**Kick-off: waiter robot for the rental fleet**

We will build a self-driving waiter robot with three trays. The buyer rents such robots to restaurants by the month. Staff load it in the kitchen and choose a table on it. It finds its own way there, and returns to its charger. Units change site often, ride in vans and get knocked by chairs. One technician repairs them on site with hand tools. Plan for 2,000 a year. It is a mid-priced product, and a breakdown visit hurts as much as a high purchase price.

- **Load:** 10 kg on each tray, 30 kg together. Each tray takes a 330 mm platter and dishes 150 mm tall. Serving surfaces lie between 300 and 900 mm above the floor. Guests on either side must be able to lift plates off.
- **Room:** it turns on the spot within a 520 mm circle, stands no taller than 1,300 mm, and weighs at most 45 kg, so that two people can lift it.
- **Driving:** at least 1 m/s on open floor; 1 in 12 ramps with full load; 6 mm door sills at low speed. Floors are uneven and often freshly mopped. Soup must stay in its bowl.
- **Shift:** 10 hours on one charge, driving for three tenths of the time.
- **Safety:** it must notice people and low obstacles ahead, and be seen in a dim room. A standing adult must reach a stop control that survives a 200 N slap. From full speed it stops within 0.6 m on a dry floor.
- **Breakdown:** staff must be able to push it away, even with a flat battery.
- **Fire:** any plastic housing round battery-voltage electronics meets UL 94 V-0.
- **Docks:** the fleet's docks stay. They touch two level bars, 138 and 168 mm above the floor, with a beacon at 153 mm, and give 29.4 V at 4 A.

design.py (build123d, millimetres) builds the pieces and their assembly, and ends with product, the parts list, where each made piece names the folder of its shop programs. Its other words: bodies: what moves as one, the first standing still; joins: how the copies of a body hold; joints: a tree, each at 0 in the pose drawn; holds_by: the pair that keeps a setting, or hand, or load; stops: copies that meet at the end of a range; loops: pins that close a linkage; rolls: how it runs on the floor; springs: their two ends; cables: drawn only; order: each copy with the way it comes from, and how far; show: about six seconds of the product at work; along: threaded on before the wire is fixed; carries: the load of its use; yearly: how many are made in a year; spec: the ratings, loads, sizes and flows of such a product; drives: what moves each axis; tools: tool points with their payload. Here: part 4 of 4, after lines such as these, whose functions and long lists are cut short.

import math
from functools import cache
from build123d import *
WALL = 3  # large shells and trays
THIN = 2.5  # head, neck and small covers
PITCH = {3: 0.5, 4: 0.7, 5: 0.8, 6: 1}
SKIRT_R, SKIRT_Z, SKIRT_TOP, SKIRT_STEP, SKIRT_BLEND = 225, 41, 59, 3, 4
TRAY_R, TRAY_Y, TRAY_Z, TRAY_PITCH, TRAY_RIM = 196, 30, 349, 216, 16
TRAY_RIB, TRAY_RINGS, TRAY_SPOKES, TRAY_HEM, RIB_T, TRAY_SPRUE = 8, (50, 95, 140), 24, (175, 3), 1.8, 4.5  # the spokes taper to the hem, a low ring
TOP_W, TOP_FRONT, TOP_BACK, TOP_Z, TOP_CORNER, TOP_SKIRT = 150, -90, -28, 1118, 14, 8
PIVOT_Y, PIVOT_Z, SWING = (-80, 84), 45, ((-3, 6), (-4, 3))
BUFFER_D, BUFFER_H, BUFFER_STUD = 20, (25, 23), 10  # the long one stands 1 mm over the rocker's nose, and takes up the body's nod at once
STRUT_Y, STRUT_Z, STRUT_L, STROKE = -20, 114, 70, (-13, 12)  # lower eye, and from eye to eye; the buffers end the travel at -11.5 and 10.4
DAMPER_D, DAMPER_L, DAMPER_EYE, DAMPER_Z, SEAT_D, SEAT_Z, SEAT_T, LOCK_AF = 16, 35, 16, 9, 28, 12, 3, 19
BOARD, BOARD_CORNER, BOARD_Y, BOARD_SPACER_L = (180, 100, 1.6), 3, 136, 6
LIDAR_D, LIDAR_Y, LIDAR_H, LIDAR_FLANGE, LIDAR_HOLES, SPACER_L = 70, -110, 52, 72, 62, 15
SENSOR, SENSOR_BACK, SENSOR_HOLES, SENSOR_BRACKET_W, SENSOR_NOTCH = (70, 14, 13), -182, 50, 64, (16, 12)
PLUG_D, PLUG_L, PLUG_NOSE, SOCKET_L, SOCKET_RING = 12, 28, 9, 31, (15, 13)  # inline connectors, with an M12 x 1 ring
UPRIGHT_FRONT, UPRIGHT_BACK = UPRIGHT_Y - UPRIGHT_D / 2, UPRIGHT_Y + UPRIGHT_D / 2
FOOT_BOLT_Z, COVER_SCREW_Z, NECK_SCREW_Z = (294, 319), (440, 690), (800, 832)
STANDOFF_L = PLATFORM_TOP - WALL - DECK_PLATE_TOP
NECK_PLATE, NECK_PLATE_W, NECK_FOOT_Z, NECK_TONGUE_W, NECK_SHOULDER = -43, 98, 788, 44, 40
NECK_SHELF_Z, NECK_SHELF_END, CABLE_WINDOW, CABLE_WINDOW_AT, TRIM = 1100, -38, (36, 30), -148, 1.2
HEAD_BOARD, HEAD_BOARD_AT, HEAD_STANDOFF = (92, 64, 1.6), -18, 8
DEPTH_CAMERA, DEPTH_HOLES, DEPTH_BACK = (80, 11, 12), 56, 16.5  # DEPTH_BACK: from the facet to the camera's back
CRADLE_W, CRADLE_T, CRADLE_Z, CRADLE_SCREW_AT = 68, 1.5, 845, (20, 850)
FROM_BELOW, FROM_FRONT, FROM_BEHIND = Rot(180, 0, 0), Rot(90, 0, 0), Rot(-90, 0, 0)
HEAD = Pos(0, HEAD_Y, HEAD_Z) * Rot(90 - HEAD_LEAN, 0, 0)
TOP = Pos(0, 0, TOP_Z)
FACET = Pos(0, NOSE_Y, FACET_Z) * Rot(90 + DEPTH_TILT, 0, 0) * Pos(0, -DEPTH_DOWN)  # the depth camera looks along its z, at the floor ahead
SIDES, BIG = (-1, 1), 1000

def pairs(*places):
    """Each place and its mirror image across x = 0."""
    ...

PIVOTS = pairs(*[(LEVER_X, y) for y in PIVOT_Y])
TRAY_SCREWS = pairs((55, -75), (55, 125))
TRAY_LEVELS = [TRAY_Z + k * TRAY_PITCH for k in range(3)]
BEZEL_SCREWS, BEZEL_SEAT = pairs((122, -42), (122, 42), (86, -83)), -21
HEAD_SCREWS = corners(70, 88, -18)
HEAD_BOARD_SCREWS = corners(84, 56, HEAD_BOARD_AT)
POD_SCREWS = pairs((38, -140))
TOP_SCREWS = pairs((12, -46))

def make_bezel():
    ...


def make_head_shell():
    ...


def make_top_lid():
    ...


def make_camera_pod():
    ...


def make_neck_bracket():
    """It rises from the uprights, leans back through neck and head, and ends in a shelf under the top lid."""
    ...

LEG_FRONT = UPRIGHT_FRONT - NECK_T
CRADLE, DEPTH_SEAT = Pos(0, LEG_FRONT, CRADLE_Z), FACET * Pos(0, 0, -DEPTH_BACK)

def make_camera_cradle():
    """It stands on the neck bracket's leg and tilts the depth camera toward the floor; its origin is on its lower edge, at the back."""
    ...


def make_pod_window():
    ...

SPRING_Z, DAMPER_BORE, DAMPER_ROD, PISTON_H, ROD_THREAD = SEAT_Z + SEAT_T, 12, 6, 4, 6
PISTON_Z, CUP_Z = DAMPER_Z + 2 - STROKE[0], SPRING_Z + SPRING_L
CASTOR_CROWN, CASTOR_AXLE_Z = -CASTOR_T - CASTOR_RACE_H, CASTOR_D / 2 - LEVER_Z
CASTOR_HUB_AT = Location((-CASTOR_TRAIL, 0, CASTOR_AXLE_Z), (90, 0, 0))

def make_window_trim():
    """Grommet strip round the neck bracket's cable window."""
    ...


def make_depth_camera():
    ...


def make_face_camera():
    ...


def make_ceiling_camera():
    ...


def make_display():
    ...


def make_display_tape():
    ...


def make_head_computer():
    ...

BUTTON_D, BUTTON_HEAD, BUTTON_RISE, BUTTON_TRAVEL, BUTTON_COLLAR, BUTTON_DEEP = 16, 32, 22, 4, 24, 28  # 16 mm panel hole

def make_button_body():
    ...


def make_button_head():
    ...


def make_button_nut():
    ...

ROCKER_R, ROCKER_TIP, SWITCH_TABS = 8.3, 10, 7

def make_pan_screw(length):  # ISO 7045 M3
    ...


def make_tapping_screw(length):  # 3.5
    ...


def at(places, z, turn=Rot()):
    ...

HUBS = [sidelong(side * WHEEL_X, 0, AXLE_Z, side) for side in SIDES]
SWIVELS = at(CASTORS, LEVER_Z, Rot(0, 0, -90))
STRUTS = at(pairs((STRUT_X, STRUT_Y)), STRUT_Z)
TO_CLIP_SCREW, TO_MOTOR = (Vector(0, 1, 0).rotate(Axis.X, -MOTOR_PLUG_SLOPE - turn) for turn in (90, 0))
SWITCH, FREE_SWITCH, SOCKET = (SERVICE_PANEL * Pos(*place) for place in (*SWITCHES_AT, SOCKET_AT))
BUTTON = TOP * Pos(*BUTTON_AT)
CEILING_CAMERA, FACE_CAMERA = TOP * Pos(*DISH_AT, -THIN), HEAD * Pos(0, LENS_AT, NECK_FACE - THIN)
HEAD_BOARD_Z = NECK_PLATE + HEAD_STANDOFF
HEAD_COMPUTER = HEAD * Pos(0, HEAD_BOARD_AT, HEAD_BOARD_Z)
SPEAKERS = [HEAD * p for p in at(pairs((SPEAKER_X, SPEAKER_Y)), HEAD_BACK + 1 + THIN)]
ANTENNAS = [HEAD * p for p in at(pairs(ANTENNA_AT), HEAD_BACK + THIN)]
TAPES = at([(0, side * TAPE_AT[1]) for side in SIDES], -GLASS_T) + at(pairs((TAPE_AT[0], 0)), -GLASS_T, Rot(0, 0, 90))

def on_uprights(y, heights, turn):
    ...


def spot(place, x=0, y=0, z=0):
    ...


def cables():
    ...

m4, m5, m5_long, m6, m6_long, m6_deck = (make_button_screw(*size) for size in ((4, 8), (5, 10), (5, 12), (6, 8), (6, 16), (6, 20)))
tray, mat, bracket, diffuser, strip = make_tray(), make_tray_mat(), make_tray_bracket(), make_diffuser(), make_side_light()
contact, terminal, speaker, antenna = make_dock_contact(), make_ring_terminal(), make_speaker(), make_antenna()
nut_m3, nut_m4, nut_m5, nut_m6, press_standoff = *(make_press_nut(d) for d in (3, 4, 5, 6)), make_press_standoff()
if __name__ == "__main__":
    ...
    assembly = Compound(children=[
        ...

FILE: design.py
        *[Pos(0, TRAY_Y, z) * tray for z in TRAY_LEVELS],  # Tray
        *[p * m5_long for z in TRAY_LEVELS for p in at(TRAY_SCREWS, z + WALL - TRAY_RIB)],  # Tray screw
        *[Pos(0, TRAY_Y, z + WALL) * mat for z in TRAY_LEVELS],  # Tray mat
        HEAD * make_neck_bracket(),  # Neck bracket-1
        HEAD * Pos(0, CABLE_WINDOW_AT, NECK_PLATE) * make_window_trim(),  # Window trim-1
        *[p * m5 for p in on_uprights(LEG_FRONT, NECK_SCREW_Z, FROM_FRONT)],  # Neck screw
        *[HEAD * p * press_standoff for p in at(HEAD_BOARD_SCREWS, NECK_PLATE)],  # Head standoff
        HEAD_COMPUTER * make_head_computer(),  # Head computer-1
        *[HEAD * p * make_pan_screw(6) for p in at(HEAD_BOARD_SCREWS, HEAD_BOARD_Z + HEAD_BOARD[2])],  # Head computer screw
        CRADLE * make_camera_cradle(),  # Camera cradle-1
        *[Pos(x, LEG_FRONT - CRADLE_T, z) * FROM_FRONT * nut_m3 for x, z in pairs(CRADLE_SCREW_AT)],  # Cradle nut
        *[Pos(x, UPRIGHT_FRONT, z) * FROM_BEHIND * make_pan_screw(8) for x, z in pairs(CRADLE_SCREW_AT)],  # Cradle screw
        DEPTH_SEAT * make_depth_camera(),  # Depth camera-1
        *[DEPTH_SEAT * p * make_pan_screw(6) for p in at(pairs((DEPTH_HOLES / 2, 0)), -CRADLE_T, FROM_BELOW)],  # Camera screw
        HEAD * make_camera_pod(),  # Camera pod-1
        FACET * Pos(0, 0, -THIN) * make_pod_window(),  # Pod window-1
        FACE_CAMERA * make_face_camera(),  # Face camera-1
        *[HEAD * p * make_tapping_screw(13) for p in at(POD_SCREWS, NECK_PLATE, FROM_BELOW)],  # Pod screw
        TOP * make_top_lid(),  # Top lid-1
        CEILING_CAMERA * make_ceiling_camera(),  # Ceiling camera-1
        BUTTON * make_button_body(),  # Stop button-1
        BUTTON * make_button_head(),  # Stop button head-1
        BUTTON * Pos(0, 0, -THIN) * make_button_nut(),  # Button nut-1
        *[p * make_tapping_screw(13) for p in at(TOP_SCREWS, NECK_SHELF_Z, FROM_BELOW)],  # Lid screw
        HEAD * make_head_shell(),  # Head shell-1
        *[p * speaker for p in SPEAKERS],  # Speaker
        *[p * antenna for p in ANTENNAS],  # Antenna
        *[HEAD * p * m4 for p in at(HEAD_SCREWS, NECK_PLATE - THIN, FROM_BELOW)],  # Head shell screw
        HEAD * make_bezel(),  # Bezel-1
        *[HEAD * p * make_display_tape() for p in TAPES],  # Display tape
        HEAD * make_display(),  # Display-1
        *[HEAD * p * make_tapping_screw(13) for p in at(BEZEL_SCREWS, BEZEL_SEAT - WALL, FROM_BELOW)],  # Bezel screw
    ])


# ---------------------------------------------------------------- product


def copies(name, first, last=None):
    """Copies 1 to first, or first to last."""
    return [f"{name}-{k}" for k in (range(first, last + 1) if last else range(1, first + 1))]


def made(name, material, finish):
    return {name: {"folder": name.lower().replace(" ", "_"), "material": material, "finish": finish}}


def bought(name, sold_as, material, finish, grams, *threads, **more):
    return {name: {"bought": sold_as, "material": material, "finish": finish, "grams": grams, **({"threads": list(threads)} if threads else {}), **more}}


def standard(sold_as, *names):
    return {name: {"bought": sold_as} for name in names}


def thread(male, d, z0, z1, x=0, y=0, pitch=None):
    return {"male": male, "d": d, "pitch": pitch or PITCH[d], "from": [x, y, z0], "to": [x, y, z1]}


def put(names, way=(0, 0, 1), travel=40):
    return {"put": [names] if isinstance(names, str) else names, "from": [round(v, 4) for v in way], "travel": travel}


def group(name, first, *steps):
    return {"group": name, "steps": [{"put": [first] if isinstance(first, str) else first}, *steps]}


HUB_MOTOR = "hub motor wheel 170 mm, brushless, 24 V 150 W, Hall sensors and encoder, IP65"
CASTOR = "swivel castor, top plate 60 x 60, 65 x 22 polyurethane, 92 high, offset 16, 50 kg"
DAMPER = "oil damper with threaded spring collar, 70 between bushed eyes of 10, rod 6, stroke 25, 1500 N s/m"
STOP_BUTTON = "emergency stop button 16 mm, 32 mm head, twist release, 2 NC"
MAIN_SWITCH = "snap-in rocker switch, round, 20 mm hole, 10 A"
FREE_WHEEL_SWITCH = "snap-in rocker switch, round, 20 mm hole, two poles, 16 A"
WHITE, BLACK, STEEL, ALUMINIUM = "#f1f1f1 plastic", "#1b1b1d plastic", "mild steel S235", "aluminium 6061-T6"
BELOW, FRONT, BACK = (0, 0, -1), (0, -1, 0), (0, 1, 0)
SCREEN_WAY = tuple(Plane(HEAD).z_dir)
FACET_WAY = tuple(Plane(FACET).z_dir)
NAPE, BEHIND_FACET = (tuple(-v for v in way) for way in (SCREEN_WAY, FACET_WAY))
WHEELS = ("right", "left")
LEVER_BODIES = [f"{side} {kind}" for kind in ("rocker", "rear lever") for side in WHEELS]
LEVER_NAMES = [f"{body.capitalize()}-1" for body in LEVER_BODIES]


def hub_fixed(k):
    return [f"Hub axle-{k}", f"Hub stator-{k}", f"Hub encoder-{k}", *copies("Hub winding", 2 * k - 1, 2 * k), *copies("Hub bearing inner ring", 2 * k - 1, 2 * k)]


def hub_turning(k):
    return [f"{name}-{k}" for name in ("Hub rim", "Hub magnet ring", "Hub cover", "Hub seal", "Tyre")] + copies("Hub bearing outer ring", 2 * k - 1, 2 * k)


def strut_bolt(k):
    """Bolt k goes outward through flange and sleeve."""
    side = SIDES[(k - 1) % 2]
    return [put(f"Strut screw-{k}", (-side, 0, 0)), put(f"Strut washer-{k}", (side, 0, 0), 12), put(f"Strut nut-{k}", (side, 0, 0), 12)]


def lever_module(k):
    """Lever k with its castor, its block and its fork; a rocker also gets its strut, and its fork the motor's plug."""
    side = SIDES[(k - 1) % 2]
    outward, inward = (side, 0, 0), (-side, 0, 0)
    two = lambda name, before=0: copies(name, before + 2 * k - 1, before + 2 * k)
    steps = [
        put([f"Castor {part}-{k}" for part in ("plate", "fork", "wheel")], BELOW),
        put(copies("Castor screw", 4 * k - 3, 4 * k), BELOW, 14),
        group(f"pivot {k}", f"Pivot block-{k}", *[put(bush, (way, 0, 0), 20) for bush, way in zip(two("Bush"), SIDES)], put(two("Dowel"))),
        put(f"@pivot {k}", BELOW),
        put(two("Block screw")),
        group(f"fork {k}", f"Pivot fork-{k}", put(two("Fork nut"), BELOW, 10), put(two("Dowel", 12))),
        put(f"@fork {k}", travel=100),
        put(f"Pivot pin-{k}", inward, 70),
        put(f"Pivot screw-{k}", outward),
    ]
    if k <= 2:
        damper = [f"{name}-{k}" for name in ("Damper", "Damper rod", "Damper collar", "Collar nut")]
        steps += [
            group(f"strut {k}", damper, put(f"Spring-{k}", travel=60), put(f"Damper head-{k}"), put([f"Strut sleeve-{k}", f"Strut sleeve-{k + 2}"], outward, 15)),
            put(f"@strut {k}"),
            *strut_bolt(k),
            group(f"motor lead {k}", f"Motor plug-{k}", put(f"Plug clip-{k}", -TO_MOTOR)),
            put(f"@motor lead {k}", inward),
            put(f"Clip screw-{k}", inward),
        ]
    return [group(f"lever {k}", LEVER_NAMES[k - 1], *steps), put(f"@lever {k}", BELOW, 120), put(two("Fork screw"))]


def drive_wheel(k):
    cap = group(f"cap {k}", f"Axle cap-{k}", put(copies("Dowel", 2 * k + 7, 2 * k + 8)))
    return [put(hub_fixed(k) + hub_turning(k), BELOW, 150), cap, put(f"@cap {k}", BELOW), put(copies("Cap screw", 2 * k - 1, 2 * k), BELOW), put(f"Motor socket-{k}", TO_MOTOR, 12)]


def on_lever(k):
    single = [f"{name}-{k}" for name in ("Pivot block", "Castor plate", "Strut screw", "Strut sleeve", "Strut washer", "Strut nut")]
    double = [copy for name in ("Bush", "Dowel", "Block screw") for copy in copies(name, 2 * k - 1, 2 * k)]
    return [LEVER_NAMES[k - 1], *single, *double, *copies("Castor screw", 4 * k - 3, 4 * k)]


def on_rocker(k):
    return on_lever(k) + [f"Axle cap-{k}"] + copies("Cap screw", 2 * k - 1, 2 * k) + copies("Dowel", 2 * k + 7, 2 * k + 8) + hub_fixed(k)


LEVER_SWINGS = [swing for swing in SWING for _ in SIDES]
LEVER_BUFFERS = [*zip(copies("Long buffer", 2), copies("Short buffer", 2)), *zip(copies("Short buffer", 3, 4), copies("Short buffer", 5, 6))]

product = {
    "name": "Three-tray restaurant delivery robot",
    "yearly": 2000,
    "pieces": {
        **made("Base shell", "ABS V0", WHITE),
        **made("Slot floor", "ABS V0", "#6aaef2 plastic"),
        **made("Base window", "PC V0", "#0c0c0e plastic"),
        **made("Service panel", "ABS V0", "dark grey plastic"),
        **made("Deck shell", "ABS V0", WHITE),
        **made("Deck front", "ABS V0", WHITE),
        **made("Light cover", "PC V0", "#6aaef2 plastic"),
        **made("Front cover", "ABS V0", WHITE),
        **made("Rear cover", "ABS V0", WHITE),
        **made("Diffuser", "PC V0", "#9a5cf0 plastic"),
        **made("Tray", "PC-ABS", BLACK),
        **made("Tray mat", "silicone", "#232325 rubber"),
        **made("Tray bracket", "aluminium A380", "#1b1b1d paint"),
        **made("Bezel", "PC-ABS V0", BLACK),
        **made("Head shell", "PC-ABS V0", BLACK),
        **made("Top lid", "PC-ABS V0", BLACK),
        **made("Camera pod", "PC-ABS V0", BLACK),
        **made("Pod window", "PC V0", "#0c0c0e plastic"),
        **made("Bottom plate", STEEL, "zinc steel"),
        **made("Support plate", STEEL, "zinc steel"),
        **made("Deck plate", "aluminium 5052-H32", "aluminium"),
        **made("Battery door", "steel DC01", "zinc steel"),
        **made("Sensor bracket", "steel DC01", "zinc steel"),
        **made("Service bracket", "steel DC01", "zinc steel"),
        **made("Camera cradle", "steel DC01", "zinc steel"),
        **made("Column foot", STEEL, "zinc steel"),
        **made("Neck bracket", "structural steel S355", "zinc steel"),
        **made("Dock contact", "brass C260", "nickel"),
        **made("Slot post", "aluminium 6063-T6", "#f1f1f1 paint"),
        **made("Upright", "aluminium 6063-T6", "aluminium"),
        **made("Pillar", "free-cutting steel 11SMnPb30", "zinc steel"),
        **made("Right rocker", STEEL, "zinc steel"),
        **made("Left rocker", STEEL, "zinc steel"),
        **made("Right rear lever", STEEL, "zinc steel"),
        **made("Left rear lever", STEEL, "zinc steel"),
        **made("Pivot pin", "stainless steel 303", "stainless steel"),
        **made("Pivot fork", STEEL, "zinc steel"),
        **made("Pivot block", ALUMINIUM, "aluminium"),
        **made("Axle cap", ALUMINIUM, "aluminium"),
        **made("Spring", "rubber CR", "black rubber"),
        **made("Battery pad", "foam", "dark grey rubber"),
        **made("Power board", "FR4", "green plastic"),
        # Each hub motor is bought whole, and so is each castor, damper and switch; their masses and the motor's inside are estimates
        **bought("Hub axle", HUB_MOTOR, "steel", "steel", 115),
        **bought("Hub stator", HUB_MOTOR, "steel", "blackened steel", 1450),
        **bought("Hub winding", HUB_MOTOR, "copper", "copper", 85),
        **bought("Hub encoder", HUB_MOTOR, "FR4", "green plastic", 14),
        **bought("Hub bearing inner ring", HUB_MOTOR, "steel", "steel", 14),
        **bought("Hub bearing outer ring", HUB_MOTOR, "steel", "steel", 25),
        **bought("Hub magnet ring", HUB_MOTOR, "steel", "nickel", 350),
        **bought("Hub rim", HUB_MOTOR, "aluminium", "aluminium", 370),
        **bought("Hub cover", HUB_MOTOR, "aluminium", "aluminium", 150),
        **bought("Hub seal", HUB_MOTOR, "rubber NBR", "black rubber", 4),
        **bought("Tyre", HUB_MOTOR, "rubber", "dark grey rubber", 370),
        **bought("Castor plate", CASTOR, "steel", "zinc steel", 86),
        **bought("Castor fork", CASTOR, "steel", "zinc steel", 120),
        **bought("Castor wheel", CASTOR, "rubber", "grey rubber", 60),
        **bought("Damper", DAMPER, "aluminium", "black paint", 19, thread(True, DAMPER_D, DAMPER_Z, DAMPER_Z + 12, pitch=1)),
        **bought("Damper rod", DAMPER, "steel", "steel", 12, thread(True, DAMPER_ROD, CUP_Z, CUP_Z + ROD_THREAD)),
        **bought("Damper head", "damper eye with spring cup, M6, bushed for 10", "steel", "steel", 19, thread(False, DAMPER_ROD, CUP_Z + ROD_THREAD, CUP_Z)),
        **bought("Damper collar", DAMPER, "aluminium", "aluminium", 3, thread(False, DAMPER_D, 0, SEAT_T, pitch=1)),
        **bought("Collar nut", DAMPER, "brass", "nickel", 3, thread(False, DAMPER_D, 0, -SEAT_T, pitch=1)),
        **bought("Strut sleeve", "hardened steel spacer sleeve 10 x 6.2 x 10", "steel", "blackened steel", 3.8),
        **bought("Long buffer", "rubber buffer 20 x 25, one stud M6 x 10", "rubber", "black rubber", 15, thread(True, 6, 0, BUFFER_STUD)),
        **bought("Short buffer", "rubber buffer 20 x 23, one stud M6 x 10", "rubber", "black rubber", 14, thread(True, 6, 0, BUFFER_STUD)),
        **bought("Bush", "flanged composite bush 12 x 14 x 12, flange 20", "mild steel strip with sintered bronze and PTFE lining", "tin-plated steel", 4.9),
        **bought("Plug clip", "nylon P-clip 12 mm, 10 wide, M4, black", "PA6", "black plastic", 1, flexible=True),
        **bought("Trunk clip", "nylon P-clip 8 mm, 10 wide, M4, black", "PA6", "black plastic", 0.8, flexible=True),
        **bought("Motor plug", "keyed inline motor plug, 3 poles of 20 A and 8 signals, M12 x 1", "PA6", "black plastic", 8, thread(True, PLUG_D, 0, PLUG_NOSE, pitch=1)),
        **bought("Motor socket", "keyed inline motor socket, 3 poles of 20 A and 8 signals, ring M12 x 1", "PA6", "black plastic", 10, thread(False, PLUG_D, 0, PLUG_NOSE, pitch=1)),
        **bought("Head plug", "keyed inline plug M12 x 1, 12 poles of 1.5 A", "PA6", "black plastic", 8, thread(True, PLUG_D, 0, PLUG_NOSE, pitch=1)),
        **bought("Trunk socket", "keyed inline socket, ring M12 x 1, 12 poles of 1.5 A", "PA6", "black plastic", 10, thread(False, PLUG_D, 0, PLUG_NOSE, pitch=1)),
        **bought("Window trim", "grommet strip for 4 mm sheet, 118 long", "rubber", "black rubber", 1.5, flexible=True),
        **bought("Grommet", "rubber grommet for a 20 mm hole, 20 x 15, 3 mm panel", "rubber", "black rubber", 2.2, flexible=True),
        **bought("Trunk grommet", "rubber grommet for a 30 mm hole, 30 x 24, 3 mm panel", "rubber", "black rubber", 3.2, flexible=True),
        **bought("Floor grommet", "rubber grommet for a 25 mm hole, 25 x 19, 5 mm panel", "rubber", "black rubber", 3.2, flexible=True),
        **bought("Lead grommet", "rubber grommet for a 12 mm hole, 12 x 8, 8 mm panel", "rubber", "black rubber", 1, flexible=True),
        **bought("Battery", "lithium-ion battery pack 24 V 25 Ah, 7S, with protection board, thermistor and SMBus gauge, XT60", "ABS", "#2255a8 plastic", 3200),
        **bought("Motor driver", "two-channel hub motor driver 24 V, 2 x 15 A, 30 A peak, CAN", "aluminium", "black paint", 430),
        **bought("Navigation computer", "fanless ARM navigation computer 12 V 5 W, with inertial unit, CAN, serial port, USB and Ethernet", "aluminium", "dark grey paint", 230),
        **bought("Lidar", "360 degree lidar, 12 m, USB 5 V 2 W", "PC", "black plastic", 190),
        **bought("Obstacle sensor", "infrared obstacle sensor, USB 5 V 1 W", "ABS", "black plastic", 25, *[thread(False, 3, 0, 6, x) for x, _ in pairs((SENSOR_HOLES / 2, 0))]),
        **bought("Dock sensor", "infrared receiver for the dock's beacon, two eyes, 5 V 0.01 W", "ABS", "black plastic", 4),
        **bought("Depth camera", "depth camera, 87 x 58 degrees, USB 5 V 2 W", "aluminium", "black paint", 30, *[thread(False, 3, 0, 6, x) for x, _ in pairs((DEPTH_HOLES / 2, 0))]),
        **bought("Face camera", "camera module, USB 5 V 0.5 W", "ABS", "#3a3d45 plastic", 8),
        **bought("Ceiling camera", "infrared camera module, USB 5 V 0.5 W", "ABS", "#3a3d45 plastic", 8),
        **bought("Display", "10.1 inch touch display with cover glass, 3 W", "glass", "#050507 plastic", 420),
        **bought("Display tape", "double-sided acrylic foam tape 8 x 0.5, 120 long", "foam", "dark grey rubber", 0.4),
        **bought("Head computer", "display computer 12 V 4 W, with amplifier, current-limited 5 V outputs, Wi-Fi and 4G", "FR4", "green plastic", 75),
        **bought("Speaker", "speaker 40 mm, 4 ohm 3 W", "steel", "black plastic", 18),
        **bought("Antenna", "self-adhesive antenna 40 x 12", "FR4", "black plastic", 1),
        **bought("Side light", "self-adhesive RGB LED strip 10 x 370, 5 V 1.5 W", "FR4", "white plastic", 8),
        **bought("Ring light", "self-adhesive blue LED ring, 12 V 1.5 W", "FR4", "white plastic", 20),
        **bought("Stop button", STOP_BUTTON, "PA6", "#2a2a2c plastic", 14, thread(True, BUTTON_D, 0, 12 - BUTTON_DEEP, pitch=1)),
        **bought("Stop button head", STOP_BUTTON, "PC", "#d21f1f plastic", 6),
        **bought("Button nut", "panel nut M16 x 1", "brass", "nickel", 3, thread(False, BUTTON_D, 0, -4, pitch=1)),
        **bought("Main switch", MAIN_SWITCH, "PA6", "black plastic", 4),
        **bought("Main switch rocker", MAIN_SWITCH, "PA6", "black plastic", 1),
        **bought("Free-wheel switch", FREE_WHEEL_SWITCH, "PA6", "black plastic", 5),
        **bought("Free-wheel switch rocker", FREE_WHEEL_SWITCH, "PA6", "yellow plastic", 1),
        **bought("Charge socket", "DC panel socket 5.5 x 2.5, M12, 5 A", "brass", "nickel", 7, thread(True, 12, 0, -14, pitch=1)),
        **bought("Socket nut", "panel nut M12 x 1", "brass", "nickel", 2, thread(False, 12, 0, -4.3, pitch=1)),
        **bought("Ring terminal", "insulated ring terminal M4, 1.5 mm2", "copper", "tin", 1),
        **bought("Spacer", "male-female hexagon standoff M3 x 15 + 6, 5.5 across flats, brass", "brass", "brass", 3, thread(True, 3, 0, -6), thread(False, 3, SPACER_L, SPACER_L - 6)),
        **bought("Board spacer", "male-female hexagon standoff M3 x 6 + 4, 5.5 across flats, brass", "brass", "brass", 1.2, thread(True, 3, 0, -4), thread(False, 3, BOARD_SPACER_L, 2)),
        **bought("Tray standoff", "male-female hexagon standoff M5 x 70 + 8, 8 across flats, steel", "steel", "zinc steel", 30, thread(True, 5, 0, -8), thread(False, 5, STANDOFF_L, STANDOFF_L - 10)),
        # Screws that go into tapped metal or press nuts come with a polyamide locking patch (DIN 267-28); only their sizes are named
        **standard("ISO7380 M8x35", "Upright screw"),
        **standard("ISO7380 M6x8", "Castor screw"),
        **standard("ISO7380 M6x16", "Frame screw", "Post screw", "Block screw", "Fork screw", "Pivot screw"),
        **standard("ISO7380 M6x25", "Strut screw"),
        **standard("ISO7380 M6x20", "Deck screw"),
        **standard("ISO7380 M5x16", "Foot screw"),
        **standard("ISO7380 M5x12", "Tray screw"),
        **standard("ISO7380 M5x10", "Rear cover screw", "Neck screw"),
        **standard("ISO7380 M4x6", "Box screw"),
        **standard("ISO7380 M4x8", "Clip screw", "Driver screw", "Computer screw", "Angle screw", "Shell screw", "Panel screw", "Light screw", "Head shell screw"),
        **standard("ISO4762 M6x35", "Cap screw"),
        **standard("ISO4762 M6x50", "Bracket screw"),
        **standard("ISO7045 M3x5", "Board screw"),
        **standard("ISO7045 M3x6", "Sensor screw", "Head computer screw", "Camera screw"),
        **standard("ISO7045 M3x8", "Lidar screw", "Cradle screw"),
        **standard("ISO2338 4x10", "Dowel"),
        **standard("TAPPING 3.5x13", "Floor screw", "Pod screw", "Lid screw", "Bezel screw", "Front cover screw"),
        **standard("TAPPING 3.5x19", "Deck front screw"),
        **standard("CLINCH M6", "Fork nut"),
        **standard("CLINCH M5", "Foot nut"),
        **standard("CLINCH M4", "Shell nut", "Panel nut"),
        **standard("CLINCH M3", "Cradle nut"),
        **standard("STUD M4x12", "Stud"),
        **standard("STUD M4x16", "Terminal stud"),
        **standard("ISO4032 M4", "Terminal nut"),
        **standard("ISO10511 M4", "Lock nut"),
        **standard("ISO7040 M6", "Strut nut"),
        **standard("ISO7089 M6", "Strut washer"),
        **standard("ISO7040 M8", "Upright nut"),
        **standard("STANDOFF M3x8", "Head standoff"),
    },
    "bodies": {
        "chassis": ["Bottom plate-1"],
        **{body: on_rocker(k) if k <= 2 else on_lever(k) for k, body in enumerate(LEVER_BODIES, 1)},
        **{f"{side} damper": [f"Damper-{k}", f"Damper collar-{k}", f"Collar nut-{k}"] for k, side in enumerate(WHEELS, 1)},
        **{f"{side} damper rod": [f"Damper rod-{k}", f"Damper head-{k}"] for k, side in enumerate(WHEELS, 1)},
        **{f"{side} wheel": hub_turning(k) for k, side in enumerate(WHEELS, 1)},
        **{f"castor fork {k}": [f"Castor fork-{k}"] for k in range(1, 5)},
        **{f"castor wheel {k}": [f"Castor wheel-{k}"] for k in range(1, 5)},
        "button": ["Stop button head-1"],
        "switch rocker": ["Main switch rocker-1"],
        "free-wheel rocker": ["Free-wheel switch rocker-1"],
    },
    "joins": [
        *[[f"{part}-{k}", f"Pivot block-{(k + 1) // 2}", "press"] for part in ("Bush", "Dowel") for k in range(1, 9)],
        *[[f"Dowel-{8 + k}", f"Axle cap-{(k + 1) // 2}", "press"] for k in range(1, 5)],
        *[[part, f"Pivot fork-{(k + 1) // 2}", "press"] for k in range(1, 9) for part in (f"Dowel-{12 + k}", f"Fork nut-{k}")],
        *[[plug, f"Plug clip-{k}", "clamp"] for k, plug in enumerate(copies("Motor plug", 2) + ["Head plug-1"], 1)],
        *[[nut, "Column foot-1", "press"] for nut in copies("Foot nut", 6) + copies("Stud", 2)],
        *[[stud, f"Dock contact-{k}", "press"] for k in (1, 2) for stud in (f"Stud-{3 + k}", f"Terminal stud-{k}")],
        *[[nut, "Camera cradle-1", "press"] for nut in copies("Cradle nut", 2)],
        *[[nut, "Support plate-1", "press"] for nut in copies("Shell nut", 4)],
        *[[nut, "Service bracket-1", "press"] for nut in copies("Panel nut", 2)],
        *[[standoff, "Neck bracket-1", "press"] for standoff in copies("Head standoff", 4) + ["Stud-3"]],
        *[[diffuser, "Front cover-1", "glue"] for diffuser in copies("Diffuser", 2)],
        *[[strip, "Rear cover-1", "glue"] for strip in copies("Side light", 2)],
        *[[part, "Head shell-1", "glue"] for part in copies("Speaker", 2) + copies("Antenna", 2)],
        *[[f"Tray mat-{k}", f"Tray-{k}", "rests"] for k in (1, 2, 3)],
        ["Battery pad-1", "Bottom plate-1", "glue"],
        ["Dock sensor-1", "Service panel-1", "glue"],
        ["Base window-1", "Base shell-1", "glue"],
        ["Ring light-1", "Deck plate-1", "glue"],
        ["Pod window-1", "Camera pod-1", "glue"],
        ["Face camera-1", "Camera pod-1", "glue"],
        ["Ceiling camera-1", "Top lid-1", "glue"],
        *[[tape, part, "glue"] for tape in copies("Display tape", 4) for part in ("Bezel-1", "Display-1")],
        *[[grommet, "Support plate-1", "snap"] for grommet in ("Grommet-1", "Trunk grommet-1")],
        *[[grommet, "Bottom plate-1", "snap"] for grommet in copies("Floor grommet", 3)],
        ["Window trim-1", "Neck bracket-1", "snap"],
        ["Lead grommet-1", "Deck plate-1", "snap"],
        *[[switch, "Service panel-1", "snap"] for switch in ("Main switch-1", "Free-wheel switch-1")],
    ],
    "joints": [
        # Rocker and rear lever of one side swing together as the wheels follow the floor; the strut takes up their difference.
        *[{"name": body, "type": "hinge", "on": "chassis", "moves": body, "at": [x, y, PIVOT_Z], "axis": [1, 0, 0], "range": list(swing)} for body, (x, y), swing in zip(LEVER_BODIES, PIVOTS, LEVER_SWINGS)],
        *[{"name": f"{side} strut", "type": "hinge", "on": f"{side} rocker", "moves": f"{side} damper", "at": list(spot(strut)), "axis": [1, 0, 0]} for side, strut in zip(WHEELS, STRUTS)],
        *[{"name": f"{side} stroke", "type": "slide", "on": f"{side} damper", "moves": f"{side} damper rod", "at": list(spot(strut, z=PISTON_Z + PISTON_H)), "axis": [0, 0, 1], "range": list(STROKE)} for side, strut in zip(WHEELS, STRUTS)],
        *[{"name": f"{side} drive", "type": "hinge", "on": f"{side} rocker", "moves": f"{side} wheel", "at": list(spot(hub)), "axis": [1, 0, 0]} for side, hub in zip(WHEELS, HUBS)],
        *[{"name": f"swivel {k}", "type": "hinge", "on": body, "moves": f"castor fork {k}", "at": list(spot(swivel, z=CASTOR_CROWN)), "axis": [0, 0, 1]} for k, (body, swivel) in enumerate(zip(LEVER_BODIES, SWIVELS), 1)],
        *[{"name": f"castor {k}", "type": "hinge", "on": f"castor fork {k}", "moves": f"castor wheel {k}", "at": list(spot(swivel * CASTOR_HUB_AT)), "axis": [1, 0, 0]} for k, swivel in enumerate(SWIVELS, 1)],
        {"name": "stop", "type": "slide", "on": "chassis", "moves": "button", "at": list(spot(BUTTON, z=4)), "axis": [0, 0, -1], "range": [0, BUTTON_TRAVEL], "holds_by": ["Stop button head-1", "Stop button-1"]},
        {"name": "main switch", "type": "hinge", "on": "chassis", "moves": "switch rocker", "at": list(spot(SWITCH)), "axis": [1, 0, 0], "range": [0, 2 * ROCKER_TIP], "holds_by": ["Main switch rocker-1", "Main switch-1"]},
        {"name": "free wheel", "type": "hinge", "on": "chassis", "moves": "free-wheel rocker", "at": list(spot(FREE_SWITCH)), "axis": [1, 0, 0], "range": [0, 2 * ROCKER_TIP], "holds_by": ["Free-wheel switch rocker-1", "Free-wheel switch-1"]},
    ],
    "stops": [{"joint": body, "at": end, "between": [name, buffer]} for body, name, swing, buffers in zip(LEVER_BODIES, LEVER_NAMES, LEVER_SWINGS, LEVER_BUFFERS) for end, buffer in zip(swing, buffers)],
    "loops": [{"between": [f"{side} damper rod", f"{side} rear lever"], "at": list(spot(strut, z=STRUT_L)), "axis": [1, 0, 0]} for side, strut in zip(WHEELS, STRUTS)],
    "springs": [{"copy": f"Spring-{k}", "from": [f"{side} damper", list(spot(strut, z=SPRING_Z))], "to": [f"{side} damper rod", list(spot(strut, z=CUP_Z))]} for k, (side, strut) in enumerate(zip(WHEELS, STRUTS), 1)],
    "drives": [{"joint": f"{side} drive", "by": [f"Hub stator-{k}", f"Hub magnet ring-{k}"], "rated": 5, "peak": 13, "speed": 810} for k, side in enumerate(WHEELS, 1)],
    "rolls": {"along": [0, -1, 0], "wheels": [[f"{side} drive", f"Tyre-{k}"] for k, side in enumerate(WHEELS, 1)] + [[f"castor {k}", f"Castor wheel-{k}"] for k in range(1, 5)]},
    "tools": [{"on": f"Tray-{k}", "at": [0, TRAY_Y, z + WALL], "payload_kg": 10} for k, z in enumerate(TRAY_LEVELS, 1)],
    "carries": [{"on": [tray], "newtons": 100} for tray in copies("Tray", 3)],
    # Battery, 24 V 25 Ah, 30 A: XT60 and two 2.5 mm2 leads to the power board, 30 A fuse; its gauge reports charge, current and temperature by SMBus.
    # Supervisor on the power board, on a regulator of its own: it reads the gauge, the dock sensor, the switches and the volts of drive rail, dock and
    #   charger, and talks to the navigation computer by a serial line. At each start the drive rail must be dead, or the drive relay is welded; then it
    #   switches the precharge on, and closes the relay once the rail is full and no charger is plugged in. Parked or charging, the driver has no power.
    # Drive rail, 24 V, 24 A peak: relay on the power board, XT60 and two 2.5 mm2 leads to the motor driver, which takes CAN from the navigation computer.
    #   One cable with an inline plug runs to each hub motor, with three phases, Hall sensors and encoder; the motors brake and hold electrically.
    # Limits set in the driver: 1.2 m/s, 0.5 m/s2 starting, 1.0 braking, 1.6 on its stop input, 0.8 sideways; on ramps of 5 degrees 0.5 m/s,
    #   0.2 m/s2 starting, 0.3 braking and 0.8 on its stop input; the navigation computer's inertial unit feels the slope.
    #   Loaded, the front castors lift at 1.8 m/s2 starting, the rear ones at 2.0 braking and the inner one at 1.5 sideways; a wet floor grips up to 1.2.
    # Parking: six 1 mm2 cores lead the phases from the driver to two bridges on the power board, which a relay shorts whenever the drive is off or power
    #   fails. The short is a drag and no brake: on a 5 degree ramp the loaded robot creeps at 0.2 m/s, so it is parked on level floor only.
    # Free-wheel switch: one pole lifts that short, with or without power, so that the robot can be pushed; the other opens the drive relay's coil.
    # Interlock: the drive relay's coil returns through the parking relay, and the parking relay is held until the drive relay's break contact has made.
    # Switched rail, 24 V, 7.5 A fuse: main switch. It feeds both converters and the stop circuit; the supervisor holds it on until the computers have shut down.
    # Stop button: one NC contact opens the driver's stop input, which brakes both wheels in 0.75 s. The other cuts off the precharge and starts a timer,
    #   which drops the drive relay after 0.85 s whatever driver and supervisor do; then the phases are shorted, and the computers stay on.
    # 12 V for the base, 3 A: navigation computer (1.5 A fuse; USB to lidar and obstacle sensor) and ring light (0.5 A fuse).
    # 12 V for the head, 3 A, 2 A fuse: head computer (display, three cameras, speakers, antennas), whose limited 5 V outputs feed the side lights.
    # Trunk, 12 cores: 12 V on two poles and its return on two, both stop circuits (1 A fuse) and Ethernet, from the power board to an inline plug behind the neck.
    # Charging, 29.4 V 4 A: dock contacts and charge socket, each through a diode, which keeps them dead, and the 7.5 A fuse. There is no fan.
    # Run time: waiting, with lidar and depth camera asleep and the lights at a third, takes 23 W from the pack, and driving 53 W. A shift that drives
    #   for three tenths of its time takes 32 W, which is 17 hours on nine tenths of 600 Wh.
    # Every cable but the leads of the battery, the drive rail, the phases and the service panel has two cores or more; plugs that go into boards and cases aren't drawn
    "cables": cables(),
    # Service: both blade fuses and the plugs of trunk, ring light and panel lie right behind the service panel. From below, the battery comes out by its door,
    # a castor by four screws, and a wheel by its inline plug and axle cap. With the panel off, its plugs drawn and the four lower frame screws out, all
    # above lifts off the chassis, whose suspension stays whole; the lidar's lead has a loop for that. The screen and the column's front cover come off by
    # six screws each, from behind, and the head then by four screws and three plugs.
    "order": [
        {"put": ["Bottom plate-1"]},
        put(copies("Floor grommet", 3)),
        put(copies("Long buffer", 2) + copies("Short buffer", 6) + ["Battery pad-1"], BELOW),
        put(copies("Pillar", 4)),
        put(copies("Frame screw", 4), BELOW),
        group("front sensor", "Sensor bracket-1", put("Obstacle sensor-1", FRONT), put(copies("Sensor screw", 2), BACK)),
        put("@front sensor", FRONT),
        group("service frame", "Service bracket-1", put(copies("Panel nut", 2), FRONT)),
        put("@service frame", BACK),
        put(copies("Angle screw", 4), BELOW),
        *[step for k in (3, 4, 1, 2) for step in lever_module(k)],
        *[step for k in (3, 4) for step in strut_bolt(k)],
        *[step for k in (1, 2) for step in drive_wheel(k)],
        put(["Motor driver-1", "Navigation computer-1"], travel=70),
        put(copies("Driver screw", 4) + copies("Computer screw", 4), travel=70),
        put(copies("Board spacer", 6), travel=70),
        put("Power board-1", travel=70),
        put(copies("Board screw", 6), travel=70),
        group("upper chassis", "Support plate-1", put(copies("Shell nut", 4), BELOW), put(["Grommet-1", "Trunk grommet-1"]), put(copies("Slot post", 4)), put(copies("Post screw", 8), BELOW), put(copies("Spacer", 4)), put("Lidar-1"), put(copies("Lidar screw", 4), travel=60)),
        put("@upper chassis", travel=60),
        put(copies("Frame screw", 5, 8), travel=100),
        group("base cover", "Base shell-1", put("Base window-1", BACK, 20)),
        put("@base cover", travel=230),
        put(copies("Shell screw", 4), travel=90),
        put("Slot floor-1", travel=70),
        put(copies("Floor screw", 4), travel=70),
        group("foot", "Column foot-1", put(copies("Foot nut", 6), travel=8), put(copies("Stud", 2), BELOW)),
        group(
            "deck",
            "Deck plate-1",
            put("Lead grommet-1"),
            put("@foot"),
            put(copies("Foot screw", 6), BELOW),
            put(copies("Upright", 2), travel=70),
            put(copies("Deck screw", 9, 10), BELOW),  # they stand the uprights square, before the cross bolts are tightened
            *[step for k, side in enumerate(SIDES) for step in (put(copies("Upright screw", 4)[k::2], (side, 0, 0)), put(copies("Upright nut", 4)[k::2], (-side, 0, 0), 15))],
            put("Deck front-1", FRONT, 70),
            put(copies("Deck front screw", 2), BELOW),
            put("Ring light-1", BELOW),
            put("Light cover-1", BELOW),
            put(copies("Light screw", 4), BELOW),
        ),
        put("@deck"),
        put(copies("Deck screw", 8), travel=90),
        put(copies("Trunk clip", 2)),  # with the trunk in them; its plug and the ring light's go down the chimney, and are set through the service opening
        put(copies("Lock nut", 2)),
        *[group(f"contact {k}", f"Dock contact-{k}", put([f"Stud-{3 + k}", f"Terminal stud-{k}"], BACK)) for k in (1, 2)],
        group(
            "service",
            "Service panel-1",
            *[put(f"@contact {k}", BACK) for k in (1, 2)],
            put(copies("Terminal nut", 2), FRONT),
            put(copies("Ring terminal", 2), FRONT),
            put(copies("Lock nut", 4, 7), FRONT),
            put("Dock sensor-1", FRONT),
            *[put([f"{switch}-1", f"{switch} rocker-1"], BACK) for switch in ("Main switch", "Free-wheel switch")],
            put("Charge socket-1", BACK),
            put("Socket nut-1", FRONT),
        ),
        put("@service", BACK),
        put(copies("Panel screw", 2), BACK),
        put(copies("Tray standoff", 4), travel=90),
        put("Deck shell-1", travel=620),
        group("column back", "Rear cover-1", put(copies("Side light", 2), FRONT)),
        put("@column back", travel=600),
        put(copies("Rear cover screw", 4), BACK),
        put(copies("Tray bracket", 2), BACK),
        put(copies("Bracket screw", 8), FRONT, 60),
        group("pod", "Camera pod-1", put("Pod window-1", BEHIND_FACET, 15), put("Face camera-1", NAPE)),
        group("depth", "Camera cradle-1", put(copies("Cradle nut", 2), FRONT, 5), put("Depth camera-1", FACET_WAY), put(copies("Camera screw", 2), BEHIND_FACET)),
        group("head lead", "Head plug-1", put("Plug clip-3")),
        group("lid", "Top lid-1", put("Ceiling camera-1", BELOW), put(["Stop button-1", "Stop button head-1"]), put("Button nut-1", BELOW)),
        group("head back", "Head shell-1", put(copies("Speaker", 2) + copies("Antenna", 2), SCREEN_WAY)),
        group("screen", "Bezel-1", put(copies("Display tape", 4), SCREEN_WAY), put("Display-1", SCREEN_WAY)),
        group(
            "head",
            "Neck bracket-1",
            put(copies("Head standoff", 4), NAPE),
            put("Stud-3", FRONT),
            put("@head lead", BACK),
            put("Lock nut-3", BACK),
            put("Window trim-1", SCREEN_WAY),
            put("Head computer-1", SCREEN_WAY),
            put(copies("Head computer screw", 4), SCREEN_WAY),
            put("@depth", FRONT),
            put(copies("Cradle screw", 2), BACK),
            put("@pod", SCREEN_WAY),
            put(copies("Pod screw", 2), NAPE),
            put("@lid"),
            put(copies("Lid screw", 2), BELOW, 15),
            put("@head back", NAPE, 70),
            put(copies("Head shell screw", 4), NAPE),
            put("@screen", SCREEN_WAY),
            put(copies("Bezel screw", 6), NAPE),
        ),
        put("@head", FRONT, 120),
        put(copies("Neck screw", 4), FRONT),
        put("Trunk socket-1", BELOW, 15),  # the side lights' leads are plugged in at this step too
        group("column front", "Front cover-1", put(copies("Diffuser", 2), BACK)),
        put("@column front", FRONT, 70),
        put(copies("Front cover screw", 6), BACK, 50),

        *[step for k in (1, 2, 3) for step in (put(f"Tray-{k}", travel=30), put(copies("Tray screw", 4 * k - 3, 4 * k), travel=60), put(f"Tray mat-{k}", travel=30))],
        put("Battery-1", BELOW, 100),
        put("Battery door-1", BELOW, 100),
        put(copies("Box screw", 4), BELOW, 100),
    ],
    "show": [
        {"light": True, "seconds": 0.5},
        {"move": {"roll": 700}, "seconds": 2},
        {"move": dict(zip(LEVER_BODIES, (0, 0, 2, 2))), "seconds": 0.4},
        {"move": dict.fromkeys(LEVER_BODIES, 0), "seconds": 0.4},
        {"move": {f"swivel {k}": 180 for k in range(1, 5)}, "seconds": 0.7},
        {"move": {"roll": 0}, "seconds": 2},
        {"move": {"stop": BUTTON_TRAVEL}, "seconds": 0.4},
    ],
    "spec": {"size": [2 * SKIRT_R, None, TOP_Z + BUTTON_RISE], "grams": 41000, "volts": 24, "run_hours": 10, "loads": [{"on": "Stop button-1", "newtons": 200, "way": [0, 0, -1], "at": list(spot(BUTTON, z=8))}]},
}
